**Background**

A toy brand that sells online wants a remote-controlled humanoid robot that shoots soft suction darts. The buyers are parents of children from about six years. Most returns in this trade come from toys that arrive broken, or whose arms a child has forced.

**Goals**
- Stand 350 mm high, with a dart launcher on one forearm and a claw on the other.
- Drive forwards and back on smooth floors at 0.15 m/s or more, and turn on the spot.
- Raise both arms from rest to the front in 3 s.
- Fire three darts singly without reloading, at least one a second.
- Hold 20 g in the claw, which a child may set by hand.
- Talk, play music and show lights.
- Drive for 30 minutes on a charge from a 5 V USB lead.

**Constraints**
- 100,000 a year; factory cost at most 17 dollars.
- Mass up to 1.1 kg. Packed with arms lowered: at most 320 mm wide and 150 mm deep.
- Stand on an 8° slope with the launcher raised.
- Bear 50 N pressed down on the head, and 30 N pushed fore and aft on the feet together.
- Survive forced arms, and falls from 0.85 m.
- Dart energy below 0.08 J; darts at least 57 mm long.
- EN 71-1, ASTM F963 and EN IEC 62115; the battery is reached only with a tool.
- Obey the brand's infrared handset, which is designed separately.
- The maker is a toy factory with moulding, decorating, sewing and packing lines and a toolroom. Its suppliers stamp, cast, turn, form wire, print, and make electronics and motors.

# The design

**What the loads ask for**

At the mass limit the robot weighs 10.8 N. With 50 N on the head, about 60 N reaches the floor, and on uneven ground one leg may take it all. The launcher arm is the heaviest moving load: I allow 175 g for it and 112 g for the claw arm. At 17 dollars, every powered joint has to earn its motor.

**Rolling feet instead of walking**

A true walk must carry the weight over one foot. The feet stand 46 mm from the middle, so that takes 10.8 N × 46 mm = 0.5 N m at a joint of each leg, with a long gear train and sensing for each. That loses on cost. Instead each foot has a small motor and a driven roller, and the legs above are passive. Alternate pulses make the robot shuffle.

Turning sets the gearing. Each foot has a soft driven tyre in front and a hard idler wheel 62 mm behind, which must slide sideways. With half the weight on the idlers and a friction of 0.3, each tyre must push 10.8 / 2 × 0.3 × 62 / 91 = 1.1 N. A 130-size motor gives 0.0007 N m. Through two 4:1 stages, at 92% each, the Ø28 tyre pushes only 0.7 N. Three stages, 64:1, give 0.035 N m, or 2.5 N, and 9,500 rpm becomes 148 rpm: 0.22 m/s.

The short wheelbase lets the robot nod, so skids under toe and heel stand 1 mm above the floor and catch it. They demand a smooth floor.

**Legs that swing in opposition**

The knees are rigid. Each leg swings 10° either way, and an acetal link 12 mm ahead of hip and ankle keeps the sole level. A rocker in the hip frame sends one leg back as the other goes forward, and two springs centre it.

Both feet pushed the same way load that rocker: 15 N × 106 / 10 = 160 N at each ball. Over 24 mm that is 3,900 N mm, on a section of 3.2 by 7.2 mm that narrows with its draft: about 160 MPa. Acetal would yield at less than half of that, so the rocker is die-cast zinc.

The toes turn out by 20°, so the hip axes do too. One bent Ø5 steel rod makes both. With 60 N acting 19 mm outside the frame it sees 1,140 / 12.3 = 93 MPa. Moulded ABS stubs of that size would break.

**One motor for two arms**

Separate shoulder motors would let the arms move singly, but add a second long gear train. One motor turns a hexagonal cross shaft for both. With the forearms hanging and then raised level, the arms and the 20 g need about 0.29 N m. Six meshes, 1,178:1, give 0.5 N m at 48°/s. One 4:1 stage fewer would give 0.14 N m.

Forced arms must not strip that train. At each end of the shaft a toothed acetal clutch is pressed by a 50 N spring. I expect it to slip between 0.2 and 0.3 N m, depending on the grease; one arm needs 0.16 N m. A cam on the shaft opens a home switch while the arms are at rest, and their moves are timed from there.

Upper-arm swivels, elbows, wrist, claw and neck are set by hand and held by squeezed O-rings. This also lets the arms fold beside the legs in the box.

**Three barrels and one cam**

Flywheels would have to be spun up before every shot, and dart energy would follow their speed. A spring in each barrel fixes it. The child cocks the spring by pushing the dart home. Its rate is 0.32 N/mm and it relaxes from 19 to 5 mm of compression: 0.5 × 0.32 × (19² − 5²) = 0.054 J.

A release for each barrel would mean three actuators. One motor, geared 256:1, turns a one-lobed cam past three catches instead, at 223°/s or 1.9 darts a second. A second cam with three lobes opens a switch once a dart, so the drive can brake with the lobe between catches.

**Materials and how they shape the pieces**

At this volume, moulding tools pay for themselves. Shells are pairs of ABS halves with walls of about 2 mm, 1.5° of draft and, on most, a stepped lip at the seam, joined by thread-forming screws or cemented pegs. Where possible, screws enter from the back, the inner side or below.

Gears, cams, catches and links are acetal, which runs on plain steel pins. Gears are gated away from their teeth. Visor and toe caps are smoked polycarbonate; the muzzle and wrist rings are clear, to carry lamplight. Dart stems are polypropylene with soft cups moulded on. Bar, rod, pins and springs are steel.

Motors, cell, speaker, switches, lamps, O-rings and fasteners are bought. The same motor serves all four drives, and one compound gear serves ten places.

**Power and wires**

The cell is a 3.7 V, 600 mAh lithium polymer pouch. Current limits hold each foot to 0.61 A, and shoulders and launcher together to 0.51 A. With everything held and the voice on, the robot draws 1.95 A, just under the 2 A fuse. A resettable fuse holds less when warm, but it trips slowly, and the controller is to stop a held foot after a second. Driving takes 2 × 0.44 A plus electronics, or about 1 A.

Wires run through the hollow neck and arm pivots and down inside the legs. The main board's supply plug is of a wider series than the others, so the supply lead cannot be plugged into a signal socket.

**Building and opening it**

The foot gear cases are closed first, then legs and hip frame, launcher, arms and shoulder drive. Board and shoulders are laid in the front of the torso and the legs in the front of the pelvis, and all leads are plugged in while the torso is open. The back closes with its supply lead already fitted. Head and darts come last.

The cell lies behind a cover with two captive screws. A taped thigh insert peels off to reach each hip nut.

**Check against the brief**

- Height: met, 350 mm.
- Packed size: met, about 290 mm wide with the elbows bent to 75°, and under 130 mm deep.
- Mass: budgeted at 830 g. The pieces may add up to about 950 g, still below 1.1 kg; to be weighed.
- Speed: met, 0.22 m/s. Turning: met on torque, to be tested on real floors.
- Arms: met on speed and motor torque, 90° in 1.9 s and the full 110° in 2.3 s. The clutches' hold, at the least 0.2 N m against the 0.16 that an arm needs, is to be tested.
- Darts: met, with three barrels, 1.9 a second, 0.054 J stored and 65 mm long.
- Claw load: the shoulder motor carries it; the friction of fingers, elbow and swivel is to be tested.
- Speech, music and lights: met, by the voice chip, speaker and lamps.
- Handset: met in layout, with an infrared receiver behind the visor; range to be tested.
- Running time: about 36 minutes by calculation, to be tested. USB charging: met.
- Slope: estimated at 11° with the launcher raised, but not shown. The nod onto the toe skids, 1 mm in 24 mm, takes 2.4°. The balance must be worked out with it, and the toes lengthened, to carry the skids further forward, if it falls below 8°; then to be tested.
- 50 N and 30 N loads: hip rod and rocker hold by calculation, as C45 yields above 300 MPa and die-cast zinc at about 220. The ABS ribs at the rocker's pivot see 320 / (2 × 1.6 × 3) = 33 MPa, too near their yield at about 40, and must be thicker, with a longer pivot to match; the mouldings are to be tested.
- Forced arms, falls and the standards as a whole: to be tested. Battery access: met.
- Cost: not costed; parts and tools must be priced against the 17 dollars. Passive hips, the shared shoulder motor and the single release cam serve it.

Some weak spots stay open. The rocker springs outdo the weight's push to splay the legs by only about a tenth, so a hand on the head will spread them to their stops. At 950 g that tenth could be gone, so the springs need thicker wire. The arms cannot move separately, and only gear friction holds them; if they sag, the motor must hold them with a small current. Five two-pole plugs on the main board are alike, so a swap must show in the final test until they are keyed.

design.py (build123d, millimetres) builds the pieces and their assembly, and ends with product, the parts list, where each made piece names the folder of its shop programs. Its other words: bodies: what moves as one, the first standing still; joins: how the copies of a body hold; joints: a tree, each at 0 in the pose drawn; stops: copies that meet at the end of a range; loops: pins that close a linkage; couples: gears, screws, belts and cables; followers: pushed along until they touch; rolls: how it runs on the floor; springs: their two ends; cables: drawn only; order: each copy with the way it comes from, and how far; show: about six seconds of the product at work; along: threaded on before the wire is fixed; yearly: how many are made in a year; spec: the ratings, loads, sizes and flows of such a product; drives: what moves each axis; tools: tool points with their payload. Part 1 of 4:

FILE: design.py
"""Remote-controlled dart-shooting toy robot, 350 mm high.

Each shell is a pair of moulded halves that part at their own z = 0. A half is its
outer body less its room; bosses and ribs are taken out of the room first.
The infrared handset that is packed with it is a product of its own, and is left out.
"""
import math
from bisect import bisect
from functools import cache
from itertools import accumulate

from build123d import *


# ---- Mouldings
WALL = 2
RIB = 1.6
DRAFT = 1.5  # skins
SLIGHT = 0.6  # draft of ribs, bosses and bores
RELIEF = 3  # cone of a shoulder that lies along the pull
PLAY = 0.15  # a side, in moulded bearings
GLUE = 0.03
PRESS, RUN = 0.06, 0.1  # on the diameter: over a knurl, and round a steel pin
LEAD_IN = 0.3
LAND, LIP, LIP_HIGH = 1, 0.75, 1.2  # stepped seam
PEG_D, PEG_LONG = 2.4, 2.8
CEILING = 45  # above every half shell

# ---- Thread-forming screws and their bosses
SCREW_D, SCREW_HEAD_D, SCREW_HEAD_HIGH = 2.6, 4.9, 2.1
SHORT_SCREW, SCREW, LONG_SCREW = 7, 8, 12
BOSS_D, PILOT_D, CLEAR_D = 5.5, 2.15, 2.9
WELL_D, WELL_BOSS_D, WELL_FLOOR = 5.4, 8, 2

# ---- Friction journal of neck, upper arms and wrist
JOURNAL_R, FLANGE_R, SPIGOT_R, JOURNAL_BORE_R = 9, 12, 7, 5.2
FLANGE, CORD, SQUEEZED, RING_GROOVE = 3.5, 2, 1.7, 2.6
LUG_R, STOP_THICK, NECK_LUG, SWIVEL_LUG = 16.5, 3, 15, 65  # a lug is a sector of the flange, so many degrees in each half
RING_Y = PLAY + FLANGE + RING_GROOVE / 2

# ---- Gearing
MODULE, PRESSURE_ANGLE, SHIFT, BACKLASH = 0.5, 20, 0.4, 0.08
PINION_TEETH, RELAY_TEETH, WHEEL_TEETH, ARM_GEAR_TEETH = 10, 25, 40, 46
MESH, RELAY_MESH, ARM_MESH = (PINION_TEETH, WHEEL_TEETH), (RELAY_TEETH, RELAY_TEETH), (PINION_TEETH, ARM_GEAR_TEETH)
WHEEL_WIDE, PINION_WIDE, ARM_GEAR_WIDE, GEAR_GAP = 3, 3.6, 7.5, 0.4
LEVEL = WHEEL_WIDE + GEAR_GAP  # from one wheel to the next
CENTRES = MODULE * (PINION_TEETH + WHEEL_TEETH) / 2
ARM_CENTRES = MODULE * (PINION_TEETH + ARM_GEAR_TEETH) / 2
PIN_D, PIN_LONG, ARM_PIN_LONG, PIN_POINT, GEAR_BORE = 2, 12, 24, 0.2, 2.1
MOTOR_D, MOTOR_FLATS, MOTOR_LONG, MOTOR_CAP = 20.1, 15.1, 25, 5  # 130-size can
MOTOR_BOSS_D, MOTOR_BOSS_HIGH, MOTOR_SHAFT, MOTOR_TAB_X = 6.1, 1.6, 9, 6.6
CASE_WALL, CASE_FLANGE, GEAR_ROOM = 1.6, 2.6, 10.7
MOTOR_X = -3  # the can's front, in a gear case; the axes lie along x and the train runs along y
FIRST_WHEEL_X = -11.7

# ---- Head. Rows are (height, from x, to x, depth, fullness): 0.55 is an ellipse, 1 nearly square
NECK_Z, EAR_Z, NECK_TURN = 286.5, 317, 30
HELMET = ((NECK_Z, -24, 24, 26, .6), (293, -26, 26, 27, .6), (305, -28, 28, 28, .6), (318, -29, 29, 28, .6), (330, -26, 26, 26, .58),
          (338, -21, 21, 20, .56), (343, -13, 13, 12, .55), (345, -5, 5, 5, .55))
WINDOW = ((0, 304.5, 40), (19.5, 307.5, 10), (20.5, 327, 1), (0, 325.5, 60))  # half outlines: x, height, corner radius
WINDOW_BEVEL = (2.6, 2.2)
MASK, MASK_PROUD = ((0, 287.3), (19.5, 287.3, 2), (24, 300, 20), (25.3, 325, 4), (21.5, 331.5, 2), (0, 329.5, 60)), 1  # brow, cheeks and jaw
CHIN = ((0, 288), (8, 288), (2.5, 300.5), (0, 300.5))
CREST = ((0, 334), (5, 334, 1), (7, 341.5), (0, 341.5))
EAR_BOSS_R, EAR_X, EAR_R, EAR_HIGH, EAR_PEG_D = 12, 31, 10, 4.5, 4
BAND_WIDE, BAND_THICK, BAND_LEAN = 11, 2, 15
HEADBAND = (((0, 350.5, 70), (13, 349, 2), (14.5, 347.8, 2), (24, 345.5, 12), (32.8, 333, 18)),  # outside
            ((0, 347.4, 70), (12, 345.9, 2), (14, 345.6, 2), (23, 343.3, 10), (30.6, 332.4, 16)))  # inside
HEAD_SCREWS = ((-18.5, 300), (18.5, 300))
SPEAKER_D, SPEAKER_HIGH, SPEAKER_Z, SPEAKER_DEPTH = 36, 5.5, 319, 11.5
EYE_BOARD, EYE_BOARD_Z, EYE_BOARD_DEPTH, EYE_SCREW_PITCH = (30, 42), 316.5, 11, 35

# ---- Torso
CHEST = ((218, -30, 30, 25, .6), (222, -34, 34, 30, .55), (232, -43, 43, 34, .52), (246, -49, 49, 35, .52), (262, -51, 51, 33, .55),
         (277, -50, 50, 28, .58), (286, -46, 46, 22, .6), (292, -36, 36, 14, .6), (296, -24, 24, 7, .6))
BACK = tuple((*row[:3], deep, row[4]) for row, deep in zip(CHEST, (25, 27, 29, 30, 30, 27, 22, 14, 7)))
FLANK, FLANK_SLOPE, FLANK_LEAN = (31, 218), 57, 14  # the flat under each arm
WAIST_Z, WAIST_STEP = 202.6, 213
WAIST_LOW = ((WAIST_Z, -29, 29, 25.5, .68), (218, -30, 30, 26.5, .68))
WAIST_HIGH = ((WAIST_STEP, -30.5, 30.5, 27, .68), (226, -31, 31, 27.5, .68))
WAIST_NECK, WAIST_FLANGE = (19, 15), (22, 18)  # half width and depth
RIVETS = [(x, z) for x in (-4.5, 4.5) for z in (207.5, 216)]
DASHES, DASH, DASH_TILT = ((31.5, 289.4), (35, 288.1), (38.5, 286.8)), (2.4, 1), -20  # on the slopes of the shoulders
NECK_NOTCH = ((0, NECK_Z - 0.2), (27, NECK_Z - 0.2), (33, 302), (0, 302))
SHOULDER_Z, COLLAR_R, COLLAR_X = 268, 21, 54
PLATE, PLATE_THICK = ((0, 219, 13), (21, 238, 40), (28, 262, 60), (27, 284.5, 1), (0, 284.5)), 1.4
BUTTON_Z, BUTTON_D, BUTTON_FRONT, BUTTON_SEAT, STUD_Z = 246, 22, 39.5, 30.5, 224.5
SWELL = ((0, 226, 8), (14, 236, 16), (21, 252, 6), (11, 263.5, 18), (0, 263.5))
PLATE_PEGS = ((-14, 276), (14, 276))
TORSO_SCREWS = [(side * x, z) for x, z in ((27, 229), (38, 247), (36, 281)) for side in (-1, 1)]
BOARD_THICK, BOARD_CORNER = 1.6, 3
MAIN_BOARD, MAIN_BOARD_Z, MAIN_BOARD_DEPTH = (66, 38), 255, 17
MAIN_BOARD_HOLES = [(x, y) for x in (-19.5, 19.5) for y in (-14.5, 14.5)]
SWITCH_HIGH, SWITCH_STROKE, BUTTON_GAP, BUTTON_STOP = 5, 0.25, 0.2, 0.7  # 6 x 6 tact switch under the button
PACK, PACK_DEPTH = ((0, 220), (20, 220, 4), (32, 240, 6), (32, 276, 6), (0, 276)), 33
CELL, CELL_X, CELL_Z, BAY_FLOOR, PAD = (41.5, 30, 6), -3.4, 256, 23.4, (30, 20, 3)
BAY_WIDE, CELL_SOCKET, CELL_SOCKET_X = 49, (4.8, 12, 7.8), 21.8
COVER, COVER_THICK, COVER_SCREW_X = (61, 35), 1.6, 27.2
CAPTIVE_D, CAPTIVE_LONG = 1.9, 6.8  # the neck of a cover screw
POWER_BOARD, POWER_BOARD_Z, POWER_BOARD_DEPTH, POWER_SCREW_X = (37, 17), 230.5, 25.3, 15
SLIDE_X, USB_X, CHARGE_LAMP = -6, 6.5, (6.5, 6.2)
MAIN_PLUGS = {"right foot": (-28, -15), "left foot": (-28, -8), "head": (-26, -1), "claw": (-28, 6),
              "shoulders": (28, -15), "launcher": (27, -8), "supply": (28, -1), "home": (28, 6)}  # behind the board, beside the arm case
SUPPLY_PLUG, CELL_PLUG, HEAD_PLUG, SPEAKER_PLUG = (0.3, -5.3), (8.4, -5.3), (0, -11), (0, 9)  # behind their boards
PLUG_HIGH, PLUG_PITCH, WIRE_D, LAMP_LEG = 6, 2, 1, 4
PLUG_WAY = (6.4, 5.2)  # passes a two-pole JST PH plug, 5.8 x 4.5
LIMIT_VOLTS, FOOT_SHUNT, ARM_SHUNT = 0.2, 0.33, 0.39  # a motor driver holds its shunt (ohms) to this voltage

# ---- Shoulder drive
SHAFT_AF, SHAFT_HALF, SHAFT_HOLE, SHAFT_THREAD = 4, 68, 11, 9
GEAR_HUB_R, GEAR_HUB_HALF = 3.5, 8.5
ARM_GEAR_X = FIRST_WHEEL_X + 5 * LEVEL + ARM_GEAR_WIDE / 2
DOG_X = ARM_GEAR_X + GEAR_HUB_HALF  # the dogs stand on the arm gear and the sleeve
HUB_AF, HUB_X, HUB_LONG, HUB_WIRE_R, HUB_SLOT = 19, 50, 6.4, 8, 3.2
DOG_R, DOG_GRIP, DOG_TEETH, DOG_TOOTH = 5.8, 8, 6, 1
CLUTCH_SCREW_D, CLUTCH_SCREW_PITCH, CLUTCH_SCREW_LONG, CLUTCH_SCREW_FLANGE = 2.5, 0.45, 8, 8
HOME_DWELL = 60  # the home switch is pressed open while the arms are at rest or behind it
ARM_JOURNAL_R, ARM_FLANGE_R, ARM_LUG_R, ARM_LUG, ARM_OVERRUN = 13, 15, 18.3, 90, 5
ARM_AXES = (0, CENTRES, 2 * CENTRES, 3 * CENTRES, 3 * CENTRES + ARM_CENTRES)  # motor, three pins, cross shaft
ARM_CASE_Z = SHOULDER_Z - ARM_AXES[-1]
ARM_CASE_SCREWS, BEARING_SCREWS = ((-17.5, 3), (11.5, 12.5), (-9.5, 62)), ((19.5, 43.5), (-1.5, 58.5))
ARM_BACK, ARM_RAISE = 20, 90

# ---- Shoulder armour and upper arm
ARMOUR = ((236, 61, 69, 6, .6, .6), (240, 57, 77, 16, .65, .6), (250, 56, 87, 24, .75, .6), (265, 55, 96, 30, .75, .62), (280, 56, 103, 32, .75, .65),
          (291, 57, 107, 31, .7, .65), (300, 62, 108, 26, .65, .65), (306, 74, 104, 17, .6, .6), (309, 88, 98, 6, .6, .6))
DISC_AT, DISC_BOSS_D, DISC_D, DISC_SEAT, DISC_HIGH, DISC_BAR = (79, 290.5), 23, 17, 33.5, 2.4, -48
FIN, ARMOUR_COLLAR_R = ((90.5, 291), (100, 299, 5), (104.5, 299.6, 0.6), (104, 302.2, 0.6), (99, 301.6, 6), (88.8, 293)), 20.5
ARMOUR_SCREWS = ((66, 249), (68, 290), (95, 296))
SOCKET, ARM_SLOPE, SOCKET_DEEP = (90, 266), 30, 4
ARM_R, ARM_COLLAR_R, ARM_COLLAR_LONG, ARM_LONG = 11.5, 15, 9, 29
KINK, KINK_R, KINK_LONG, BALL_R, BALL_FLAT = 40, 16, 19, 15, 12
SWIVEL_BACK, SWIVEL_UP, BEND_LEAST, BEND_MOST = 15, 120, 55, 98
ARM_PEGS = ((-8.6, 17), (8.6, 17))
LAUNCHER_SWIVEL, LAUNCHER_BEND, CLAW_SWIVEL, CLAW_BEND = 91, 96, 71, 79

# ---- Launcher. Profiles are (radius, distance from the elbow)
LAUNCHER_TAIL = ((10, -17.8), (18.3, -7), (22.5, 12), (28, 38))
LAUNCHER_BAND = ((28, 38), (31, 54))
LAUNCHER_DRUM = ((31.7, 56), (32.3, 68), (32, 80))
LAUNCHER_FRONT, RING_BASE_R, RING_R, RING_MOUTH_R, RING_FRONT = 90, 26, 23, 17, 116
LAUNCHER_SCREWS = ((0, 0), (-16, 32), (19.4, 64.8), (24.6, 73.1))
DRUM_GROOVE_Y, DRUM_RECESSES = 78.6, ((14, 30, 61.3, 68.3), (19, 30, 69.6, 76.6))  # round the drum's two screws
BARRELS, BARREL_R, BARREL_BORE, BARREL_FRONT, MUZZLE_R, MUZZLE_FACE = 3, 10, 4.9, 118, 20.5, 113
DECK_Y, DECK_R, BLOCK_FRONT, CHAMBER_D = 58, 28.5, 97, 6.9
BLOCK_SCREW_R, LAUNCHER_MOTOR_X, LAUNCHER_LAMP = 17, -19, (23.5, 82.1)
CAM_SHAFT_LONG, IDLER_PIN_LONG, DECK_WIRES, DECK_WINDOWS = 65, 16, ((-14, -17), (14, -20)), (-25, 5, 35)
CATCH_WIDE, CATCH_THICK, CATCH_END, CATCH_SEAT = 7.6, 2.4, 14, 19
CAM_R, CAM_LIFT, CAM_NOSE_R, CAM_THICK, CAM_REST = 3, 1.4, 1.5, 3, 60
CAM_FLAT = 0.6  # from the cam shaft's axis to the flats that key both cams
INDEX_SWITCH, INDEX_R, INDEX_ANGLE, PLUNGER_D, PLUNGER_OUT, PLUNGER_TRAVEL = (5, 5, 3), 5.2, -60, 1.6, 1.55, 1.4
PLUNGER_IN = CAM_R + CAM_LIFT + PLUNGER_OUT - INDEX_R  # under a cam's nose
PUSHER_D, PUSHER_NOSE, PUSHER_FLANGE, PUSHER_TAIL, STROKE = 6.6, 7, 2, 3, 14
DART_LONG, STEM_D, DART_TAIL, DART_NECK_D, DART_NECK, CUP_D, CUP_LONG, CUP_GRIP = 65, 4.5, 9, 3, 3.2, 16, 11, 5
DART_OUT = (0, 21, 27)

# ---- Claw
WRIST_Y, WRIST_RING_R, WRIST_RING_LONG, LAMP_X, WRIST_TWIST = 64, 23, 7, 18.2, -22
HEEL_R, WRIST_COLLAR_HIGH, WRIST_RIBS = 15.3, 4.5, (45, 90, 135)
FOREARM = ((-20, -17, -6, 5, .55), (-12, -23, 7, 15, .55), (2, -28, 19, 22, .55), (20, -30, 24, 25, .55), (42, -28, 24, 25, .55),
           (WRIST_Y, -22.5, 22.5, 22, .55))
PANEL = ((-40, -14), (-21, -9), (-9, -1, 1), (-9, 7, 1), (6, 12, 3), (3, 24, 10), (-15, 47, 20), (-40, 58))
FOREARM_SCREWS, FOREARM_LIP = ((0, 0), (-19, 38), (15, 38)), 0.9
PALM_HALF, THUMB_HALF, KNUCKLE = 15, 6, (-8.5, 29)
PALM = ((-11, 0, 1), (9.5, 0, 1), (9.5, 5, 3), (3, 19, 3), (-3, 22, 1), (-3, 34, 3), (-16, 34, 1), (-16, 12, 8))
THUMB = ((0, 3), (8, 3), (14, 18, 3), (13, 37, 1), (6.5, 36, 1), (6.5, 24, 1), (0, 15))
FINGER = ((-3.8, -3.8, 3.7), (3.8, -3.8, 3.7), (3.8, 13, 2), (11.5, 26.5, 1), (5, 30.5, 1), (-3.8, 16, 2))
FINGERS, FINGER_THICK, CLAW_OPEN, CLAW_SHUT = 4, 6, 18, 46
FINGER_PIN, KNUCKLE_PIN_LONG, PALM_PEG = (0.3, 14.5), 28, (-6, 13)
KNUCKLE_CORD, KNUCKLE_SQUEEZED = 1.5, 1.2

# ---- Pelvis and hips
PELVIS = ((146, -17, 17, 13, .7), (149, -23, 23, 21, .7), (158, -29, 29, 27, .65), (172, -34, 34, 31, .62), (184, -37.5, 37.5, 32.5, .62),
          (192, -37, 37, 32.2, .62), (198, -36, 36, 31.6, .63), (205, -34.5, 34.5, 30.6, .65))
BELT = ((186, -33.4, 33.4, 29.6, .64), (WAIST_Z - 0.1, -33, 33, 29.3, .64))
BELT_EDGE = ((0, 200.5, 40), (22, 196, 30), (45, 196), (45, 215), (0, 215))  # the pelvis steps in to the belt along this arch
LEG_HOLE = ((13, 138), (13, 166, 20), (25, 183, 14), (48, 184), (48, 138))
PELVIS_SLOT, PELVIS_SLOT_AT, PELVIS_SLOT_TILT = (10, 4.6), (15, 185.5), -12
PELVIS_SCREWS = ((-24, 191), (24, 191))
HIP_Z, LEG_X, LEG_Y, TOE_OUT, STRIDE = 164, 39.5, 11.5, 20, 10
HIP_FRAME = ((-38, -8, 10, 15.5, .66), (-28, -19, 21, 16.5, .66), (-17, -23, 23, 16, .66), (-8, -23, 23, 14.5, .66), (8, -23, 23, 14.5, .66),
             (17, -23, 23, 16, .66), (28, -19, 21, 16.5, .66), (38, -8, 10, 15.5, .66))  # rows across the robot
THIGH_FLAT, HIP_GAP, HIP_SHAFT_D, HIP_SHAFT_END, HIP_SHAFT_BEND, HIP_THREAD = 13.5, 0.3, 5, 7, 14, 8.5
HIP_TAB, HIP_REAR_SCREW, HIP_RIB, HIP_BOSS_D, WASHER_THICK = (16, 26, 3), (7.3, 7), (-28.4, -26), 9, 1
CRANK, LINK_PIN_D, LINK_PIN_LONG, ANKLE_PIN_LONG, LINK_WIDE, LINK_THICK, LINK_HUB_D = 12, 3, 30, 55, 6, 3, 5.8
ROCKER_Y, ROCKER_CRANK, ROCKER_THICK, ROCKER_PIVOT_D, ROCKER_TIP_D, ROCKER_TILT = 14.5, 10, 3.6, 3, 4, 4
ROCKER_WIDE, ROCKER_DEEP, ROCKER_TAPER, ROCKER_KNEE, ROCKER_NECK, ROCKER_CORE_D = 3.2, 7.2, 9.5, 18, 3, 3
ROCKER_HUB = ((1.4, -5.5), (2.2, -1.8), (2.2, 1.8), (1.4, 5.5))  # a thrust face that runs out into the beam
ROCKER_SPRING_X, ROCKER_SPRING_Y, ROCKER_SPRING_D, ROCKER_SPRING_LONG, ROCKER_PEG_D, ROCKER_PEG_HIGH = 17.5, 11, 8, 9, 5.4, 1.5
LEG_WIRE, HIP_WIRE = (-8, HIP_Z + 7.3), (12.2, 16)

# ---- Legs: x is forward
THIGH_OUTER = ((111, -17, 24, 20, .8), (125, -18, 24, 21, .8), (150, -18, 21, 16, .8), (168, -17, 18, 12, .8), (177, -12, 13, 9.5, .8), (181, -5, 6, 7, .8))
THIGH_INNER = tuple((*row[:3], deep, .88) for row, deep in zip(THIGH_OUTER, (22, 23, 23, 23, 23, 23)))
THIGH_STEP = ((THIGH_FLAT, 146.5), (24, 141))  # depth and height of the step under the hip
THIGH_RIB, THIGH_RIB_HALF = ((10, 120), (25.8, 120), (22.3, 151), (19.5, 154), (10, 154)), 7
INSERT = ((-10, 130, 8), (12, 130, 8), (10, 177, 7), (-9, 177, 7))
SHIN = ((38, -10, 22, 22, .85), (41, -17, 32, 24, .85), (48, -23, 38, 24.5, .85), (58, -25, 40, 24.5, .85), (70, -23, 37, 24.5, .85),
        (84, -19, 32, 23.5, .8), (100, -15, 26, 19.5, .75), (118, -13, 20, 15.5, .75))
SHIELD = ((85, 33.5, 1.5, 29, 3), (89, 36.5, 5, 27, 9), (97, 38.5, 6, 25, 14), (111, 38.5, 6, 23, 16), (122, 32, 8, 22, 10))  # height, front, its half width, flank, its half width
SHIN_STRIP = ((-7, 106), (10, 106), (4.5, 79), (-9, 79))  # from the knee down behind the foot's cheek
KNEE, KNEE_OUT, ANKLE, ANKLE_OUT, BOSS_BASE_D, BOSS_TOP_D = (0, 111), 26.5, (2, 58), 37, 23, 16
LEG_SCREWS = (KNEE, (25, 77), (3, 173), (-7, 46))

# ---- Feet
FOOT = ((3, -36, 80, 34.5, .6, .68), (9, -38, 81, 36, .6, .68), (22, -38, 79, 35.5, .6, .68), (35, -36, 75, 33.5, .6, .68), (44, -34, 70, 28.5, .65, .68),
        (49, -32, 61, 21, .7, .65), (51.5, -30, 50, 10, .7, .6))
SHIN_WAY = ((33, -8, 24, 24, .9), (38, -18, 33, 25, .9), (46, -24, 39.5, 25, .9), (58, -26.5, 41.5, 25, .9), (72, -27, 41, 25, .9), (92, -27, 40, 25, .9))
CHEEK, CHEEK_OUT, CHEEK_LEAN = ((-14, 27, 2), (21, 25, 2), (33, 41, 6), (31, 66, 30), (12, 82, 18), (-21, 78, 18), (-21, 37, 4)), 35.8, (3, 7.5)
INSTEP, INSTEP_HALF = ((36, 44), (53, 44), (52, 51), (44, 62.5), (36, 62.5)), 10
BUMPER = ((0, 3.6), (20, 3.9), (13, 12.7), (0, 13))
FOOT_FACET = ((-16, 12.5), (20, 17.5), (26.5, 29.5), (4.5, 28.5), (-2, 20), (-16, 17))  # under the cheek
TOE_BAND, TOE_SLOPE = ((28, 25), (90, 37.5), (90, 53), (36.5, 37.6)), 13.7
FOOT_SCREWS, FOOT_WALL = (ANKLE, (71, 21), (-29, 32)), 1.8
SOLE, SOLE_Z, SOLE_THICK, SOLE_LEDGE, SOLE_LAP = (-31, 74, 29), 1.8, 1.5, 5.5, 2.5
SKIDS, SKID_Z, SKID_HALF = ((76.5, 79.3), (-35.3, -32.5)), 1, 4  # under toe and heel: they catch the robot when it nods
TYRE_D, ROLLER_D, ROLLER_WIDE, ROLLER_X, AXLE_LONG, IDLER_Y, TRUCK_AT = 28, 22, 10, 7.8, 24, -24.5, (21, -1)
FOOT_AXES = (0, CENTRES, 2 * CENTRES, 3 * CENTRES)
FOOT_CASE_SCREWS, COVER_RIB_HIGH = ((-3.4, -19.8), (17.8, -21), (17.8, 34), (-12.5, 43)), 8.5  # one beside each end of each axle

# ---- Springs: wire, outside diameter, active coils, free length, fitted length
DART_SPRING = (0.55, 6.2, 16, 40, BLOCK_FRONT - WALL - PUSHER_FLANGE - STROKE - DECK_Y)
CATCH_SPRING = (0.25, 2.4, 8, 7.1, CATCH_SEAT - CATCH_END)
CLUTCH_SPRING = (1.2, 7.4, 8, 20.5, SHAFT_HALF - HUB_X - WALL)
ROCKER_SPRING = (1, ROCKER_SPRING_D, 4, 10.6, ROCKER_SPRING_LONG)

CUT = Mode.SUBTRACT
ON_BASE = (Align.CENTER, Align.CENTER, Align.MIN)


def sin(angle):
    return math.sin(math.radians(angle))


def cos(angle):
    return math.cos(math.radians(angle))


def tan(angle):
    return math.tan(math.radians(angle))


def polar(radius, angle):
    return radius * cos(angle), radius * sin(angle)


# ======== Sculpted skins

def fair(rows, count):
    """Rows at even steps, on curves that pass through the given ones and never overshoot them."""
    steps = [math.hypot(b[0] - a[0], max(abs(b[1] - a[1]), abs(b[2] - a[2]))) for a, b in zip(rows, rows[1:])]
    rates = [[(v - u) / h for u, v in zip(a, b)] for a, b, h in zip(rows, rows[1:], steps)]
    slopes = [rates[0], *([2 * p * q / (p + q) if p * q > 0 else 0 for p, q in zip(a, b)] for a, b in zip(rates, rates[1:])), rates[-1]]
    run, out = [0, *accumulate(steps)], []
    for s in (run[-1] * i / (count - 1) for i in range(count)):
        k = min(bisect(run, s), len(steps)) - 1
        t, h = (s - run[k]) / steps[k], steps[k]
        out.append([(1 + 2 * t) * (1 - t) ** 2 * a + t * (1 - t) ** 2 * h * p + t * t * (3 - 2 * t) * b + t * t * (t - 1) * h * q
                    for a, b, p, q in zip(rows[k], rows[k + 1], slopes[k], slopes[k + 1])])
    return out


def inset(rows, wall):
    """The rows of the room that a wall leaves."""
    fine, out = fair(rows, 400), []
    first, last = rows[0][0] + wall, rows[-1][0] - wall
    for y in (first + (last - first) * (1 - cos(i * 6)) / 2 for i in range(31)):
        near = [(row, math.sqrt(wall**2 - (row[0] - y) ** 2)) for row in fine if abs(row[0] - y) < wall]
        sizes = max(r[1] + w for r, w in near), min(r[2] - w for r, w in near), min(r[3] - w for r, w in near)
        out.append([y, *sizes, *max(near, key=lambda pair: pair[1])[0][4:]])
    return out


def arch(x0, x1, high, full0, full1):
    """Half a section in the XY plane: from x0 over the crown to x1, leaning in by the draft."""
    mid, sides, ways = (x0 + x1) / 2, [], []
    for foot, full in ((x0, full0), (x1, full1)):
        poles = [Vector(foot, 0), Vector(foot + math.copysign(full * high * tan(DRAFT), mid - foot), full * high),
                 Vector(mid + (foot - mid) * (full0 + full1) / 2, high), Vector(mid, high)]
        sides.append([sum((p * math.comb(3, i) * t**i * (1 - t) ** (3 - i) for i, p in enumerate(poles)), Vector()) for t in (0, 0.25, 0.5, 0.75, 1)])
        ways.append((poles[1] - poles[0]) * 0.75)
    return Edge.make_spline(sides[0] + sides[1][-2::-1], [ways[0], -ways[1]], parameters=list(range(9)), scale=False)


@cache
def skin(rows, wall=0):
    """Half a smooth body along y, above z = 0; with a wall, the room inside it. Its two ends lean in for draft."""
    rows = [(*row[:5], row[-1]) for row in rows]
    rows, sections = fair(inset(rows, wall) if wall else rows, min(3 * len(rows), 20)), []
    for y, *sizes in rows:
        lean = 0.8 * (rows[0][0] + rows[-1][0] - 2 * y) / (rows[-1][0] - rows[0][0])
        curve = Pos(0, y) * Rot(90 - lean, 0, 0) * arch(*sizes)
        sections.append(Wire([curve, Edge.make_line(curve @ 1, curve @ 0)]))
    return Solid.make_loft(sections)


# ======== Drafted features

def both_sides(half):
    """A whole outline from its right half, which starts and ends on x = 0."""
    ends = [[p] if len(p) > 2 else [] for p in (half[0], half[-1])]
    return (*ends[0], *half[1:-1], *ends[1], *((-x, *rest) for x, *rest in half[-2:0:-1]))


def outline(corners, grow=0, z=0):
    """A closed wire through corners (x, y, and a radius if rounded), moved outward by grow."""
    points, edges, ends = [Vector(*c[:2], z) for c in corners], [], []
    hand = math.copysign(1, sum(a.cross(b).Z for a, b in zip(points, points[1:] + points[:1])))
    for k, (corner, point) in enumerate(zip(corners, points)):
        come, go = (point - points[k - 1]).normalized(), (points[(k + 1) % len(points)] - point).normalized()
        turn = math.degrees(math.atan2(come.cross(go).Z, come.dot(go)))
        point += (come + go).normalized().cross(Vector(0, 0, hand)) * grow / cos(turn / 2)
        radius = max(corner[2] + grow * math.copysign(1, turn * hand), 0.3) if len(corner) > 2 else 0
        reach = radius * tan(abs(turn) / 2)
        ends.append((point - come * reach, point + (go - come).normalized() * radius * (1 / cos(turn / 2) - 1), point + go * reach, radius))
    for (start, middle, end, radius), following in zip(ends, ends[1:] + ends[:1]):
        if radius:
            edges.append(Edge.make_three_point_arc(start, middle, end))
        edges.append(Edge.make_line(end, following[0]))
    return Wire(edges)


def prism(corners, z0, z1, draft=SLIGHT, grow=0):
    """The outline at z0, carried to z1: it widens by the draft, or narrows if that is negative."""
    return Solid.make_loft([outline(corners, grow, z0), outline(corners, grow + abs(z1 - z0) * tan(draft), z1)], ruled=True)


def oblong(x0, x1, y0, y1, *radius):
    return (x0, y0, *radius), (x1, y0, *radius), (x1, y1, *radius), (x0, y1, *radius)


def centred(wide, high, y=0, *radius):
    return oblong(-wide / 2, wide / 2, y - high / 2, y + high / 2, *radius)


def placed(corners, at, tilt):
    """An outline, turned about its origin and moved there."""
    return [(at[0] + x * cos(tilt) - y * sin(tilt), at[1] + x * sin(tilt) + y * cos(tilt), *rest) for x, y, *rest in corners]


def rib(x0, x1, y0, y1, z0=0):
    """A rib that hangs from a shell down to z0."""
    return prism(oblong(x0, x1, y0, y1), z0, CEILING)


def post(at, d, z0, z1=CEILING, draft=SLIGHT):
    """A round boss or hole, d across at z0: it widens toward z1 by the draft, or narrows if that is negative."""
    place = Plane((*at, z0), z_dir=(0, 0, z1 - z0))
    if not draft:
        return Solid.make_cylinder(d / 2, abs(z1 - z0), place)
    return Solid.make_cone(d / 2, d / 2 + abs(z1 - z0) * tan(draft), abs(z1 - z0), place)


def mouth(at, d, z, way, deep=LEAD_IN):
    """The lead-in of a bore that starts at z and runs that way along z."""
    return post(at, d - 0.2, z + way * (deep + 0.1), z, 45)


def spun(profile, whole=False):
    """The upper half of a body turned about y from (radius, y) corners, or all of it. Square shoulders are coned for draft."""
    points = [(0, profile[0][1]), *profile, (0, profile[-1][1])]
    moved = [list(p) for p in points]
    for k, (a, b) in enumerate(zip(points, points[1:])):
        if a[1] == b[1]:
            moved[k + (b[0] > a[0])][1] += (b[0] - a[0]) * tan(RELIEF)
    return turned([Edge.make_line(a, b) for a, b in zip(moved, moved[1:])], whole)


def turned(edges, whole=False):
    """Edges that run from the y axis back to it, turned about it through z > 0, or all round."""
    face = Face(Wire([*edges, Edge.make_line(edges[-1] @ 1, edges[0] @ 0)]))
    return Solid.revolve(face.rotate(Axis.Y, 90), 360, Axis.Y) if whole else Solid.revolve(face, 180, Axis((0, 0, 0), (0, -1, 0)))


def ring(*corners):
    """A body turned about z from a closed (radius, z) outline."""
    return Solid.revolve(Face(Wire.make_polygon([(r, 0, z) for r, z in corners])), 360, Axis.Z)


def groove(d, start, end):
    """A round seat between two points of the parting plane."""
    way = Vector(end) - Vector(start)
    return Solid.make_cylinder(d / 2, way.length, Plane(start, x_dir=(0, 0, -1), z_dir=way))


def open_seat(d, x, y0, y1):
    """A round seat along y that also parts the seam's lip."""
    return groove(d, (x, y0), (x, y1)).fuse(prism(oblong(x - d / 2, x + d / 2, y0, y1), 0, -d, 0))


def above(point, normal):
    """All that lies beyond a plane, as far as a shell reaches."""
    return Plane(point, z_dir=normal).location * Solid.make_box(300, 300, 100, Plane((-150, -150, 0)))


def raised(body, corners, lift):
    """The patch of a body within an outline, lifted."""
    top = (Pos(0, 0, lift) * body).intersect(prism(corners, 0, CEILING, -SLIGHT))
    return max(top.solids(), key=lambda solid: solid.volume)


def overlay(body, corners, thick):
    """A cover of even thickness that lies on a body within an outline."""
    return raised(body, corners, thick).cut(Pos(0, 0, GLUE) * body).solid()


def sunk(body, corners, deep):
    """What a shallow recess within an outline takes from a body."""
    return prism(corners, 5, CEILING).cut(Pos(0, 0, -deep) * body).solid()


def inside(rim, step):
    """A closed wire of lines and splines, a step inside another."""
    edges = [edge for edge in max(Wire.combine(rim.offset_2d(-step).edges()), key=lambda wire: wire.length).edges() if edge.length > 0.05]
    runs = []
    for edge, following in zip(edges, edges[1:] + edges[:1]):
        count = 1 if edge.geom_type == GeomType.LINE else 3 + int(edge.length)
        points = edge.positions([k / count for k in range(count + 1)])
        first, last = (min((points[k] - following @ end).length for end in (0, 1)) for k in (0, -1))
        runs.append(points[:-1] if last < first else points[:0:-1])
    return Wire([Edge.make_spline([*run, after[0]]) if len(run) > 1 else Edge.make_line(run[0], after[0]) for run, after in zip(runs, runs[1:] + runs[:1])])


def seam(body, lip, thick=LIP):
    """The lip that one half carries round its rim, or the rebate for it in the other."""
    rim = max(body.clean().faces().filter_by(Plane.XY), key=lambda face: face.area).outer_wire()
    outer, inner = (LAND + 0.05, LAND + 0.05 + thick) if lip else (LAND, WALL + 1)
    return Solid.extrude(Face(inside(rim, outer), [inside(rim, inner)]), (0, 0, -LIP_HIGH if lip else LIP_HIGH + 0.2))


def bosses(points, wells):
    """What screws need in a shell's room: wells in the half that they enter, bosses in the other."""
    return [post(at, WELL_BOSS_D if wells else BOSS_D, 0) for at in points]


def height(body, x, y):
    return max(point.Z for point, _ in body.find_intersection_points(Axis((x, y, 0), (0, 0, 1))))


def pilot(at, body, z0=0):
    """A pilot hole from z0 up to a wall's thickness under the body's skin."""
    skin_z = min(height(body, at[0] + x, at[1] + y) for x, y in ((1, 0), (-1, 0), (0, 1), (0, -1)))
    return post(at, PILOT_D, z0, min(skin_z - RIB, z0 + 20), -SLIGHT)


def bevelled(body, corners, wide, deep):
    """An opening through a shell, whose edge is bevelled along the skin."""
    def section(grow, z=None, lift=0):
        rim = [edge.positions((0, 0.25, 0.5, 0.75, 1)) for edge in outline(corners, grow).order_edges()]
        return Wire([Edge.make_spline([(p.X, p.Y, z or height(body, p.X, p.Y) + lift) for p in points], parameters=range(5)) for points in rim])

    return Solid.make_loft([section(-0.3, z=5), section(0, lift=-deep), section(wide, lift=0.3), section(wide + 0.5, z=CEILING)], ruled=True)


def screw_holes(points, wells, body):
    if wells:
        return [hole for at in points for hole in (post(at, WELL_D, WELL_FLOOR), post(at, CLEAR_D, -LIP_HIGH, WELL_FLOOR, 0))]
    return [pilot(at, body) for at in points]


def pegged(at, side):
    """The peg of one cemented half, or its socket in the other."""
    return post(at, PEG_D, 0, -PEG_LONG, 0) if side > 0 else post(at, PEG_D + 2 * GLUE, 0, PEG_LONG + 0.2, 0)


def radial(angle):
    """All that lies further than an angle from x toward z, about the y axis."""
    return above((0, 0, 0), (-sin(angle), 0, cos(angle)))


def lugged(half, radius, spread):
    """A turned half whose flange is cut back to a radius, but for a lug that reaches so many degrees from x."""
    return half.cut(radial(spread).cut(groove(2 * radius, (0, -100), (0, 100))))


def journal(long, lug=0):
    """Half a friction journal. y = 0 is the inner face of the wall that it turns in; the O-ring lies in the groove behind its flange."""
    back, rim = PLAY + FLANGE, LUG_R if lug else FLANGE_R
    bead = back + RING_GROOVE
    half = spun(((JOURNAL_R, -long), (JOURNAL_R, PLAY), (rim, PLAY), (rim, back), (SPIGOT_R, back), (SPIGOT_R, bead), (SPIGOT_R + 0.8, bead),
                 (SPIGOT_R + 0.8, bead + 1.5)))
    return lugged(half, FLANGE_R, lug) if lug else half


def journal_bore(long):
    return spun(((JOURNAL_R - WALL, -long), (JOURNAL_R - WALL, FLANGE - 2), (JOURNAL_BORE_R, FLANGE), (JOURNAL_BORE_R, FLANGE + 6)), whole=True)


def journal_rib():
    """The rib that closes round the O-ring and squeezes it by 15%."""
    return rib(-FLANGE_R - 0.5, FLANGE_R + 0.5, RING_Y - CORD / 2, RING_Y + CORD / 2)


def journal_seat(long):
    return spun(((JOURNAL_R + PLAY, -long), (JOURNAL_R + PLAY, 1), (SPIGOT_R + SQUEEZED, 1), (SPIGOT_R + SQUEEZED, FLANGE + 5)), whole=True)


def lug_stop(angle, root=FLANGE_R, tip=LUG_R):
    """A rib whose radial face, at an angle from x toward z, takes the whole end of a lug."""
    x = tip * cos(angle)
    block = rib(x - STOP_THICK, x, -1, RING_Y).cut(radial(angle + 180))
    return block.cut(groove(2 * (root + 2 * PLAY), (0, -5), (0, 10)))


def facing(side, half):
    """A half as built, or mirrored below the parting."""
    return half if side > 0 else half.mirror(Plane.XY)


def hexagon(across):
    return [polar(across / 2 / cos(30), 60 * k) for k in range(6)]


def teeth(count, tip_less=0):
    """The outline of an involute gear with a tooth on x. Pinions are shifted out, and their wheels in."""
    shift, pitch = {PINION_TEETH: SHIFT, RELAY_TEETH: 0}.get(count, -SHIFT), MODULE * count / 2
    base, root, tip = pitch * cos(PRESSURE_ANGLE), pitch + MODULE * (shift - 1.25), pitch + MODULE * (shift + 1) - tip_less
    thick = MODULE * (math.pi / 2 + 2 * shift * tan(PRESSURE_ANGLE)) - BACKLASH / 2

    def involute(r):
        return math.sqrt(max((r / base) ** 2 - 1, 0)) - math.acos(min(base / r, 1))

    def point(r, tooth, side):
        return polar(r, 360 * tooth / count + side * math.degrees(thick / 2 / pitch + involute(pitch) - involute(r)))

    edges = []
    for k in range(count):
        up, down = ([point(r, k, side) for r in (root, base, (base + tip) / 2, tip)] for side in (-1, 1))
        edges += [Edge.make_line(*up[:2]), Edge.make_three_point_arc(*up[1:]), Edge.make_line(up[3], down[3]),
                  Edge.make_three_point_arc(*down[:0:-1]), Edge.make_line(down[1], down[0]), Edge.make_line(down[0], point(root, k + 1, -1))]
    return Face(Wire(edges))


# ======== Head

NECK = Pos(0, NECK_Z + WALL)
EARS = [Pos(0, EAR_Z) * Rot(0, 0, angle) for angle in (-90, 90)]
EYE_SCREWS = [(0, EYE_BOARD_Z + side * EYE_SCREW_PITCH / 2) for side in (-1, 1)]


@cache
def helmet(wall=0):
    with BuildPart() as body:
        add(skin(HELMET, wall))
        add([ear * spun(((EAR_BOSS_R - wall, 20), (EAR_BOSS_R - wall, EAR_X - 1.6 - wall), (EAR_BOSS_R - 1 - wall, EAR_X - wall))) for ear in EARS])
    return body.part


def helmet_seats():
    return [NECK * journal_seat(2 * WALL), *(ear * open_seat(EAR_PEG_D + 2 * GLUE, 0, 25, EAR_X + 2) for ear in EARS)]


def make_helmet_front():
    with BuildPart() as room:
        add(helmet(WALL))
        add([NECK * journal_rib(), NECK * lug_stop(NECK_LUG + NECK_TURN)], mode=CUT)
        add([*bosses(HEAD_SCREWS, False), *(post(at, BOSS_D, EYE_BOARD_DEPTH + BOARD_THICK) for at in EYE_SCREWS)], mode=CUT)
    with BuildPart() as half:
        add(helmet())
        for patch, lift in ((MASK, MASK_PROUD), (CHIN, MASK_PROUD + 1.5), (CREST, 1.2)):
            add(raised(skin(HELMET), both_sides(patch), lift))
        add(room.part, mode=CUT)
        add(seam(helmet(), lip=True))
        add(bevelled(Pos(0, 0, MASK_PROUD) * skin(HELMET), both_sides(WINDOW), *WINDOW_BEVEL), mode=CUT)
        add(helmet_seats(), mode=CUT)
        add([*screw_holes(HEAD_SCREWS, False, helmet()), *(pilot(at, helmet(), EYE_BOARD_DEPTH + BOARD_THICK) for at in EYE_SCREWS)], mode=CUT)
    return half.part


def make_helmet_back():
    """Carries the speaker behind a grille"""
    seat = SPEAKER_D / 2 + GLUE
    with BuildPart() as room:
        add(helmet(WALL))
        add([NECK * journal_rib(), NECK * lug_stop(NECK_LUG + NECK_TURN), *bosses(HEAD_SCREWS, True)], mode=CUT)
        add(Pos(0, SPEAKER_Z, SPEAKER_DEPTH) * ring((seat, 0), (seat + 0.05, -1.2), (seat + 0.95, -1.2), (seat + 1.4, 20), (seat - 1.15, 20), (seat - 0.7, 0)), mode=CUT)
    with BuildPart() as half:
        add(helmet())
        add(room.part, mode=CUT)
        add(seam(helmet(), lip=False), mode=CUT)
        add([*helmet_seats(), *screw_holes(HEAD_SCREWS, True, helmet())], mode=CUT)
        with Locations((0, SPEAKER_Z)):
            add([post(polar(radius, 360 * k / count), 2.6, 15) for radius, count in ((0, 1), (5.5, 6), (11, 12)) for k in range(count)], mode=CUT)
    return facing(-1, half.part)


def make_visor():
    """Cemented behind the helmet's window."""
    with BuildPart() as visor:
        add(Pos(0, 0, -GLUE) * skin(HELMET, WALL))
        add(prism(both_sides(WINDOW), 0, 32, -SLIGHT, 1.4), mode=Mode.INTERSECT)
        add(Pos(0, 0, -WALL) * skin(HELMET, WALL), mode=CUT)
    return visor.part


def make_headband():
    """Its inner pegs are cemented in the front half of the helmet, and its outer pegs carry the ear discs."""
    x, peg, back = EAR_X + PLAY, EAR_PEG_D / 2, EAR_X - WALL - 2 * PLAY
    outside, inside = HEADBAND
    right = (*outside[1:], (x + BAND_THICK + 0.1, EAR_Z + 5), (x + 0.2, EAR_Z + 5), *inside[:0:-1])
    left = [(-p[0], *p[1:]) for p in right[::-1]]
    with BuildPart() as band:
        add([prism((outside[0], *right, inside[0], *left), 0, way * BAND_WIDE / 2, -DRAFT) for way in (1, -1)])
        add([ear * spun(((4, back - RIB), (4, back), (peg, back), (peg, x), (7.5, x), (7.5, x + BAND_THICK + 0.5), (peg, x + BAND_THICK + 0.5),
                         (peg, x + BAND_THICK + 3)), whole=True) for ear in EARS])
    return band.part


def make_ear_disc():
    """z points out from the head."""
    bore = EAR_PEG_D / 2 + GLUE
    with BuildPart() as disc:
        add(ring((bore, 0), (bore, 2.9), (0, 2.9), (0, EAR_HIGH), (3, EAR_HIGH), (3.5, EAR_HIGH - 0.7), (5.2, EAR_HIGH - 0.7),
                 (5.7, EAR_HIGH), (EAR_R - 2.5, EAR_HIGH),
                 (EAR_R - 0.2, EAR_HIGH - 1.6), (EAR_R, 0), (EAR_R - RIB, 0), (EAR_R - 2, 2.2), (3.7, 2.2), (3.5, 0)))
    return disc.part


# ======== Torso

SHOULDERS = [Pos(0, SHOULDER_Z) * Rot(0, 0, angle) for angle in (-90, 90)]
ARM_STOP = SHOULDERS[0] * Pos(0, COLLAR_X - WALL) * Rot(0, 0, 180)
CASE_BOSSES = [(x, ARM_CASE_Z + y) for x, y in ARM_CASE_SCREWS]
BOARD_BOSSES = [(x, MAIN_BOARD_Z + y) for x, y in MAIN_BOARD_HOLES]
COVER_SCREWS = [(side * COVER_SCREW_X, CELL_Z) for side in (-1, 1)]
POWER_SCREWS = [(side * POWER_SCREW_X, POWER_BOARD_Z) for side in (-1, 1)]


def oval(size, z0, z1, grow=0):
    """A short straight skin: half width and depth, between two heights."""
    return skin(tuple((z, -size[0] - grow, size[0] + grow, size[1] + grow, .75) for z in (z0, z1)))


@cache
def torso(rows, wall=0):
    out = Vector(sin(FLANK_SLOPE) * cos(FLANK_LEAN), -cos(FLANK_SLOPE) * cos(FLANK_LEAN), sin(FLANK_LEAN))
    flank = above(Vector(*FLANK) - out * wall, out)
    with BuildPart() as body:
        add(skin(rows, wall))
        add([flank, flank.mirror(Plane.YZ), prism(both_sides(NECK_NOTCH), -1, CEILING, SLIGHT, wall)], mode=CUT)
        add(skin(WAIST_HIGH, wall))
        add(skin(WAIST_LOW, wall))
        add([side * spun(((COLLAR_R - wall, 34), (COLLAR_R - wall, COLLAR_X - 1.5 - wall * 0.6), (COLLAR_R - 1.5 - wall, COLLAR_X - wall + 0.7)))
             for side in SHOULDERS])
    return body.part


def torso_half(rows, room, extras, lip):
    """What both halves share: neck journal, waist flange, shoulder bearings and seam."""
    under = WAIST_Z - WALL - 0.5
    with BuildPart() as half:
        add(torso(rows))
        add(extras)
        add(NECK * journal(WALL + 1.5, NECK_LUG))
        add(oval(WAIST_NECK, under - 1, WAIST_Z + 1))
        add(oval(WAIST_FLANGE, under - WALL, under))
        add(room, mode=CUT)
        add(seam(torso(CHEST), lip), mode=Mode.ADD if lip else CUT)
        add([NECK * journal_bore(3 * WALL), oval(WAIST_NECK, under - 4, WAIST_Z + 3, -WALL)], mode=CUT)
        add([side * groove(2 * (ARM_JOURNAL_R + PLAY), (0, COLLAR_X - 4), (0, COLLAR_X + 2)) for side in SHOULDERS], mode=CUT)
        if lip:
            add(prism(centred(2 * (WAIST_NECK[0] - WALL), 8, WAIST_Z), 0, -2, 0), mode=CUT)
    return half.part


def arm_stops():
    """A lug reaches from below its shaft to the front, and rises with the arm; both its stops are in the torso's back."""
    below, over = (lug_stop(angle, ARM_FLANGE_R, ARM_LUG_R) for angle in (ARM_BACK + ARM_OVERRUN, ARM_LUG + ARM_RAISE + ARM_OVERRUN - 180))
    left = [ARM_STOP * below.mirror(Plane.YZ), ARM_STOP * over]
    return [*left, *(stop.mirror(Plane.YZ) for stop in left)]

def make_torso_front():
    board = MAIN_BOARD_DEPTH + BOARD_THICK
    with BuildPart() as room:
        add(torso(CHEST, WALL))
        add([*bosses(TORSO_SCREWS, False), *(post(at, BOSS_D, CASE_FLANGE) for at in CASE_BOSSES), *(post(at, BOSS_D, board) for at in BOARD_BOSSES)], mode=CUT)
        add(post((0, BUTTON_Z), BUTTON_D + 6, BUTTON_SEAT), mode=CUT)
    rivets = [Pos(x, z, 23) * ring((0, 0), (1.3, 0), (1.1, 3.4 + 1.2 * (z > WAIST_STEP)), (0, 3.7 + 1.2 * (z > WAIST_STEP))) for x, z in RIVETS]
    with BuildPart() as half:
        add(torso_half(CHEST, room.part, rivets, lip=True))
        add(post((0, BUTTON_Z), BUTTON_D + 2 * PLAY, BUTTON_SEAT - 1), mode=CUT)
        add(post((0, BUTTON_Z - BUTTON_D / 2 - 1.5), 2, BUTTON_SEAT - 2.4, BUTTON_SEAT + 0.4))  # keys the button
        add([post(at, 3.1, 20) for at in PLATE_PEGS], mode=CUT)
        add([sunk(skin(CHEST), placed(centred(*DASH), (side * x, z), side * DASH_TILT), 0.8) for x, z in DASHES for side in (-1, 1)], mode=CUT)
        add(screw_holes(TORSO_SCREWS, False, torso(CHEST)), mode=CUT)
        add([*(pilot(at, torso(CHEST), CASE_FLANGE) for at in CASE_BOSSES), *(pilot(at, torso(CHEST), board) for at in BOARD_BOSSES)], mode=CUT)
    return half.part


def make_torso_back():
    """Battery bay, switch slot, charging port and its lamp"""
    bay, cover_z, board = centred(BAY_WIDE, CELL[1] + 0.6, CELL_Z, 1), PACK_DEPTH - COVER_THICK, POWER_BOARD_DEPTH
    fence, tip = CELL_X + CELL[0] / 2 + 0.4, PACK_DEPTH - LONG_SCREW - 0.6
    with BuildPart() as room:
        add(torso(BACK, WALL))
        add(prism(both_sides(PACK), PACK_DEPTH - WALL, 12, DRAFT, -WALL))
        add([prism(bay, BAY_FLOOR - RIB, CEILING, SLIGHT, RIB), prism(centred(*COVER, CELL_Z, 3), cover_z - RIB, CEILING, SLIGHT, 2.5)], mode=CUT)
        add([*bosses(TORSO_SCREWS, True), *(post(at, BOSS_D, tip - RIB) for at in COVER_SCREWS), *(post(at, BOSS_D, board) for at in POWER_SCREWS)], mode=CUT)
        add([rib(side * (COVER_SCREW_X + 3) - 2, side * (COVER_SCREW_X + 3) + 2, CELL_Z - 2, CELL_Z + 2, tip - RIB) for side in (-1, 1)], mode=CUT)
        add([*arm_stops(), Pos(SLIDE_X, POWER_BOARD_Z) * prism(centred(15, 12), PACK_DEPTH - 1 - RIB, CEILING)], mode=CUT)
    with BuildPart() as half:
        add(torso_half(BACK, room.part, prism(both_sides(PACK), PACK_DEPTH, 12, DRAFT), lip=False))
        add([prism(bay, BAY_FLOOR, CEILING), prism(centred(*COVER, CELL_Z, 3), cover_z, CEILING, SLIGHT, PLAY)], mode=CUT)
        add(prism(oblong(fence, fence + 1.3, CELL_Z - CELL[1] / 2 - 1, CELL_Z + 8), BAY_FLOOR - 0.5, BAY_FLOOR + CELL[2], -SLIGHT))  # between cell and socket
        add(screw_holes(TORSO_SCREWS, True, torso(BACK)), mode=CUT)
        add([post(at, CLEAR_D, PACK_DEPTH - CAPTIVE_LONG, cover_z) for at in COVER_SCREWS], mode=CUT)  # an undone screw's thread lies free here
        add([*(post(at, PILOT_D, PACK_DEPTH - CAPTIVE_LONG, tip, -SLIGHT) for at in COVER_SCREWS),
             *(post(at, PILOT_D, board, PACK_DEPTH - RIB, -SLIGHT) for at in POWER_SCREWS)], mode=CUT)
        add(Pos(CELL_SOCKET_X, CELL_Z - 11.3) * prism(centred(4.4, 6.4, 0, 1), BAY_FLOOR + 1, 20, -SLIGHT), mode=CUT)  # the socket's lead passes
        add([Pos(x, POWER_BOARD_Z) * prism(centred(wide, high, 0, 0.8), 28, CEILING) for x, wide, high in ((SLIDE_X, 6, 4), (USB_X, 11, 7))], mode=CUT)
        add(post((CHARGE_LAMP[0], POWER_BOARD_Z - CHARGE_LAMP[1]), 2, 26), mode=CUT)
        add(Pos(SLIDE_X, POWER_BOARD_Z) * prism(centred(11, 8, 0, 2.5), PACK_DEPTH - 1, CEILING), mode=CUT)  # a finger reaches the switch
    return facing(-1, half.part)


def make_chest_plate():
    chest = skin(CHEST)
    with BuildPart() as under:
        add(Pos(0, 0, GLUE) * chest)
        add([post(at, 2.9, 23.5) for at in PLATE_PEGS], mode=CUT)
    with BuildPart() as plate:
        add(raised(chest, both_sides(PLATE), PLATE_THICK))
        add(raised(chest, both_sides(SWELL), PLATE_THICK + 0.7))
        add(Pos(0, STUD_Z, 20) * ring((0, 0), (4.4, 0), (4.1, 14.2), (3.3, 15), (0, 15.2)))
        add([under.part, post((0, BUTTON_Z), BUTTON_D + 2 * PLAY, BUTTON_SEAT - 1)], mode=CUT)
    return plate.part


def make_chest_button():
    """z = 0 is its seat in the torso. The stem stands just over the tact switch; two legs meet the board if a hard push bends the stem."""
    r, top, board = BUTTON_D / 2, BUTTON_FRONT - BUTTON_SEAT, MAIN_BOARD_DEPTH + BOARD_THICK - BUTTON_SEAT
    with BuildPart() as button:
        with BuildSketch(Plane.XZ):
            with BuildLine():
                Polyline((r - 0.15, top - 2), (r, 0), (r + 1.5, 0), (r + 1.5, -1.4), (r - RIB, -1.4), (r - RIB - 0.15, top - 3.2), (1.7, top - RIB),
                         (1.5, board + SWITCH_HIGH + BUTTON_GAP), (0, board + SWITCH_HIGH + BUTTON_GAP), (0, top))
                TangentArc((0, top), (r - 0.15, top - 2), tangent=(1, 0))
            make_face()
        revolve(axis=Axis.Z)
        add([post((side * r, 0), 2.2, board + BUTTON_STOP, -1) for side in (-1, 1)])
        add(post((0, -r - 1.5), 2.4, -1.4, 0, 0), mode=CUT)
    return button.part


def make_battery_cover():
    """Its holes are smaller than the threads of its screws, which stay in it (EN IEC 62115, ASTM F963)"""
    with BuildPart() as cover:
        with BuildSketch():
            RectangleRounded(*COVER, 3)
            with Locations((-COVER_SCREW_X, 0), (COVER_SCREW_X, 0)):
                Circle(PILOT_D / 2, mode=CUT)
        extrude(amount=COVER_THICK)
    return cover.part


def circuit_board(size, holes):
    with BuildPart() as board:
        with BuildSketch():
            RectangleRounded(*size, BOARD_CORNER)
            with Locations(*holes):
                Circle(CLEAR_D / 2, mode=CUT)
        extrude(amount=BOARD_THICK)
    return board.part


def make_main_board():
    return circuit_board(MAIN_BOARD, MAIN_BOARD_HOLES)


def make_power_board():
    return circuit_board(POWER_BOARD, [(side * POWER_SCREW_X, 0) for side in (-1, 1)])


def make_eye_board():
    return circuit_board(EYE_BOARD, [(0, side * EYE_SCREW_PITCH / 2) for side in (-1, 1)])


# ======== Pelvis and hips. The hip frame's x is backward, its y runs to the robot's right, and z is up

@cache
def pelvis(wall=0):
    with BuildPart() as body:
        add(skin(PELVIS, wall))
        add(prism(both_sides(BELT_EDGE), -1, CEILING, DRAFT, wall), mode=CUT)
        add(skin(BELT, wall))
    return body.part


def pelvis_room(wells):
    wide, reach, thick = HIP_TAB
    with BuildPart() as room:
        add(pelvis(WALL))
        add([*bosses(PELVIS_SCREWS, wells), prism(centred(wide + 3, thick + 3, HIP_Z - thick / 2), reach - 2.7, CEILING)], mode=CUT)
    return room.part


def pelvis_half(side):
    wide, reach, thick = HIP_TAB
    leg_hole = prism(LEG_HOLE, -2, CEILING)
    with BuildPart() as half:
        add(pelvis())
        add(pelvis_room(side < 0), mode=CUT)
        add(seam(pelvis(), side > 0), mode=Mode.ADD if side > 0 else CUT)
        add([leg_hole, leg_hole.mirror(Plane.YZ)], mode=CUT)
        add(oval(WAIST_NECK, WAIST_Z - 5, WAIST_Z + 2, 0.1), mode=CUT)
        add(prism(centred(wide + 0.2, thick + 0.2, HIP_Z - thick / 2), reach + 0.1, reach - 2.8, 0), mode=CUT)  # pocket for the hip frame's tab
        add(screw_holes(PELVIS_SCREWS, side < 0, skin(PELVIS)), mode=CUT)
        if side > 0:
            add(prism(centred(2 * WAIST_NECK[0] + 0.2, 8, WAIST_Z), 0, -2, 0), mode=CUT)
            slot = sunk(skin(PELVIS), placed(centred(*PELVIS_SLOT, 0, 2), PELVIS_SLOT_AT, PELVIS_SLOT_TILT), 0.7)
            add([slot, slot.mirror(Plane.YZ)], mode=CUT)
    return facing(side, half.part)


def make_pelvis_front():
    return pelvis_half(1)


def make_pelvis_back():
    return pelvis_half(-1)


def on_hip(out, ahead=0, side=1):
    """A point of the hip plane: so far out along a leg's hip axis from its middle, and so far ahead of that axis."""
    return Vector(LEG_Y + out * sin(TOE_OUT) - ahead * cos(TOE_OUT), -side * (LEG_X + out * cos(TOE_OUT) + ahead * sin(TOE_OUT)), 0)


HIP_FACE = -THIGH_FLAT - HIP_GAP
HIP_APEX = -LEG_X / cos(TOE_OUT)  # where the two hip axes meet
ROCKER_TIP = -THIGH_FLAT + WALL / 2
LINK_PIN_END = -LINK_PIN_LONG - 2 * PLAY
# The front screws' wells stop the link pins; the rear screws stand between the hip shaft and the rocker
HIP_SCREWS = [at for side in (1, -1) for at in (tuple(on_hip(LINK_PIN_END - 0.1 - WELL_BOSS_D / 2, CRANK, side))[:2], (HIP_REAR_SCREW[0], side * HIP_REAR_SCREW[1]))]


def hip_oblong(out0, out1, ahead0, ahead1, side):
    return [tuple(on_hip(out, ahead, side))[:2] for out, ahead in ((out0, ahead0), (out1, ahead0), (out1, ahead1), (out0, ahead1))]


@cache
def hip_frame(wall=0):
    with BuildPart() as body:
        add(skin(HIP_FRAME, wall))
        add([above(on_hip(HIP_FACE - wall, 0, side), on_hip(1, 0, side) - on_hip(0, 0, side) + Vector(0, 0, tan(SLIGHT))) for side in (1, -1)], mode=CUT)
    return body.part


def hip_half(side):
    """Holds the hip shaft, the link pins and the rocker. Its two ends show as the hip balls."""
    (screw_x, screw_y), bearing = HIP_REAR_SCREW, ROCKER_Y - 3.2
    with BuildPart() as room:
        add(hip_frame(WALL))
        add([*bosses(HIP_SCREWS, side > 0), *(prism(hip_oblong(*HIP_RIB, -4.5, CRANK + 4, leg), 0, CEILING) for leg in (1, -1))], mode=CUT)
        add([rib(x - RIB / 2, x + RIB / 2, -long, long) for x, long in ((bearing, screw_y + 1.2), (2 * ROCKER_Y - bearing, 4))], mode=CUT)
        add([rib(screw_x, bearing, y - RIB / 2, y + RIB / 2) for y in (-screw_y, screw_y)], mode=CUT)
        if side > 0:
            add([rib(screw_x - 3.2, screw_x - 1.2, y - 2, y + 2) for y in (-screw_y - 3.5, screw_y + 3.5)], mode=CUT)  # tie the rear wells to the shaft's ribs
        if side < 0:
            seat = ROCKER_THICK / 2 + ROCKER_SPRING_LONG
            for long, z in ((ROCKER_SPRING_D + 2 * WALL, seat), (ROCKER_PEG_D, seat - ROCKER_PEG_HIGH)):  # a stepped cross of ribs seats each spring
                add([Pos(ROCKER_SPRING_Y, leg * ROCKER_SPRING_X) * prism(centred(*size), z, CEILING) for leg in (1, -1) for size in ((long, RIB), (RIB, long))], mode=CUT)
    with BuildPart() as half:
        add(hip_frame())
        add(room.part, mode=CUT)
        for leg in (1, -1):
            add(groove(HIP_SHAFT_D + 0.04, on_hip(-30, 0, leg), on_hip(0, 0, leg)), mode=CUT)
            add(groove(LINK_PIN_D + 0.04, on_hip(LINK_PIN_END + 0.5, CRANK, leg), on_hip(0, CRANK, leg)), mode=CUT)
            window = hip_oblong(-18, -10, -ROCKER_CRANK - 2.6, -ROCKER_CRANK + 5.2, leg)
            add(prism(window, 0, 10.5 if side > 0 else 4.2, -SLIGHT), mode=CUT)  # rocker and leg lead pass
        add(groove(ROCKER_PIVOT_D + RUN, (ROCKER_Y - 4.6, 0), (ROCKER_Y + 4.6, 0)), mode=CUT)
        add(screw_holes(HIP_SCREWS, side > 0, hip_frame()), mode=CUT)
        if side > 0:
            add([Pos(HIP_WIRE[0], leg * HIP_WIRE[1]) * prism(centred(*PLUG_WAY[::-1], 0, 0.5), 6, CEILING) for leg in (1, -1)], mode=CUT)  # leg leads go up
        else:
            wide, reach, thick = HIP_TAB
            add([prism(oblong(way * (reach - 4.2), way * reach, -wide / 2, wide / 2), 0, thick, 0) for way in (1, -1)])
    return facing(side, half.part)


def make_hip_frame_top():
    return hip_half(1)


def make_hip_frame_bottom():
    return hip_half(-1)


def make_hip_shaft():
    """One rod for both hips, M5 at each end"""
    with BuildPart() as shaft:
        with BuildLine() as path:
            FilletPolyline(on_hip(HIP_SHAFT_END), on_hip(HIP_APEX), on_hip(HIP_SHAFT_END, 0, -1), radius=HIP_SHAFT_BEND)
        with BuildSketch(Plane(path.line @ 0, z_dir=path.line % 0)):
            Circle(HIP_SHAFT_D / 2)
        sweep()
    return shaft.part
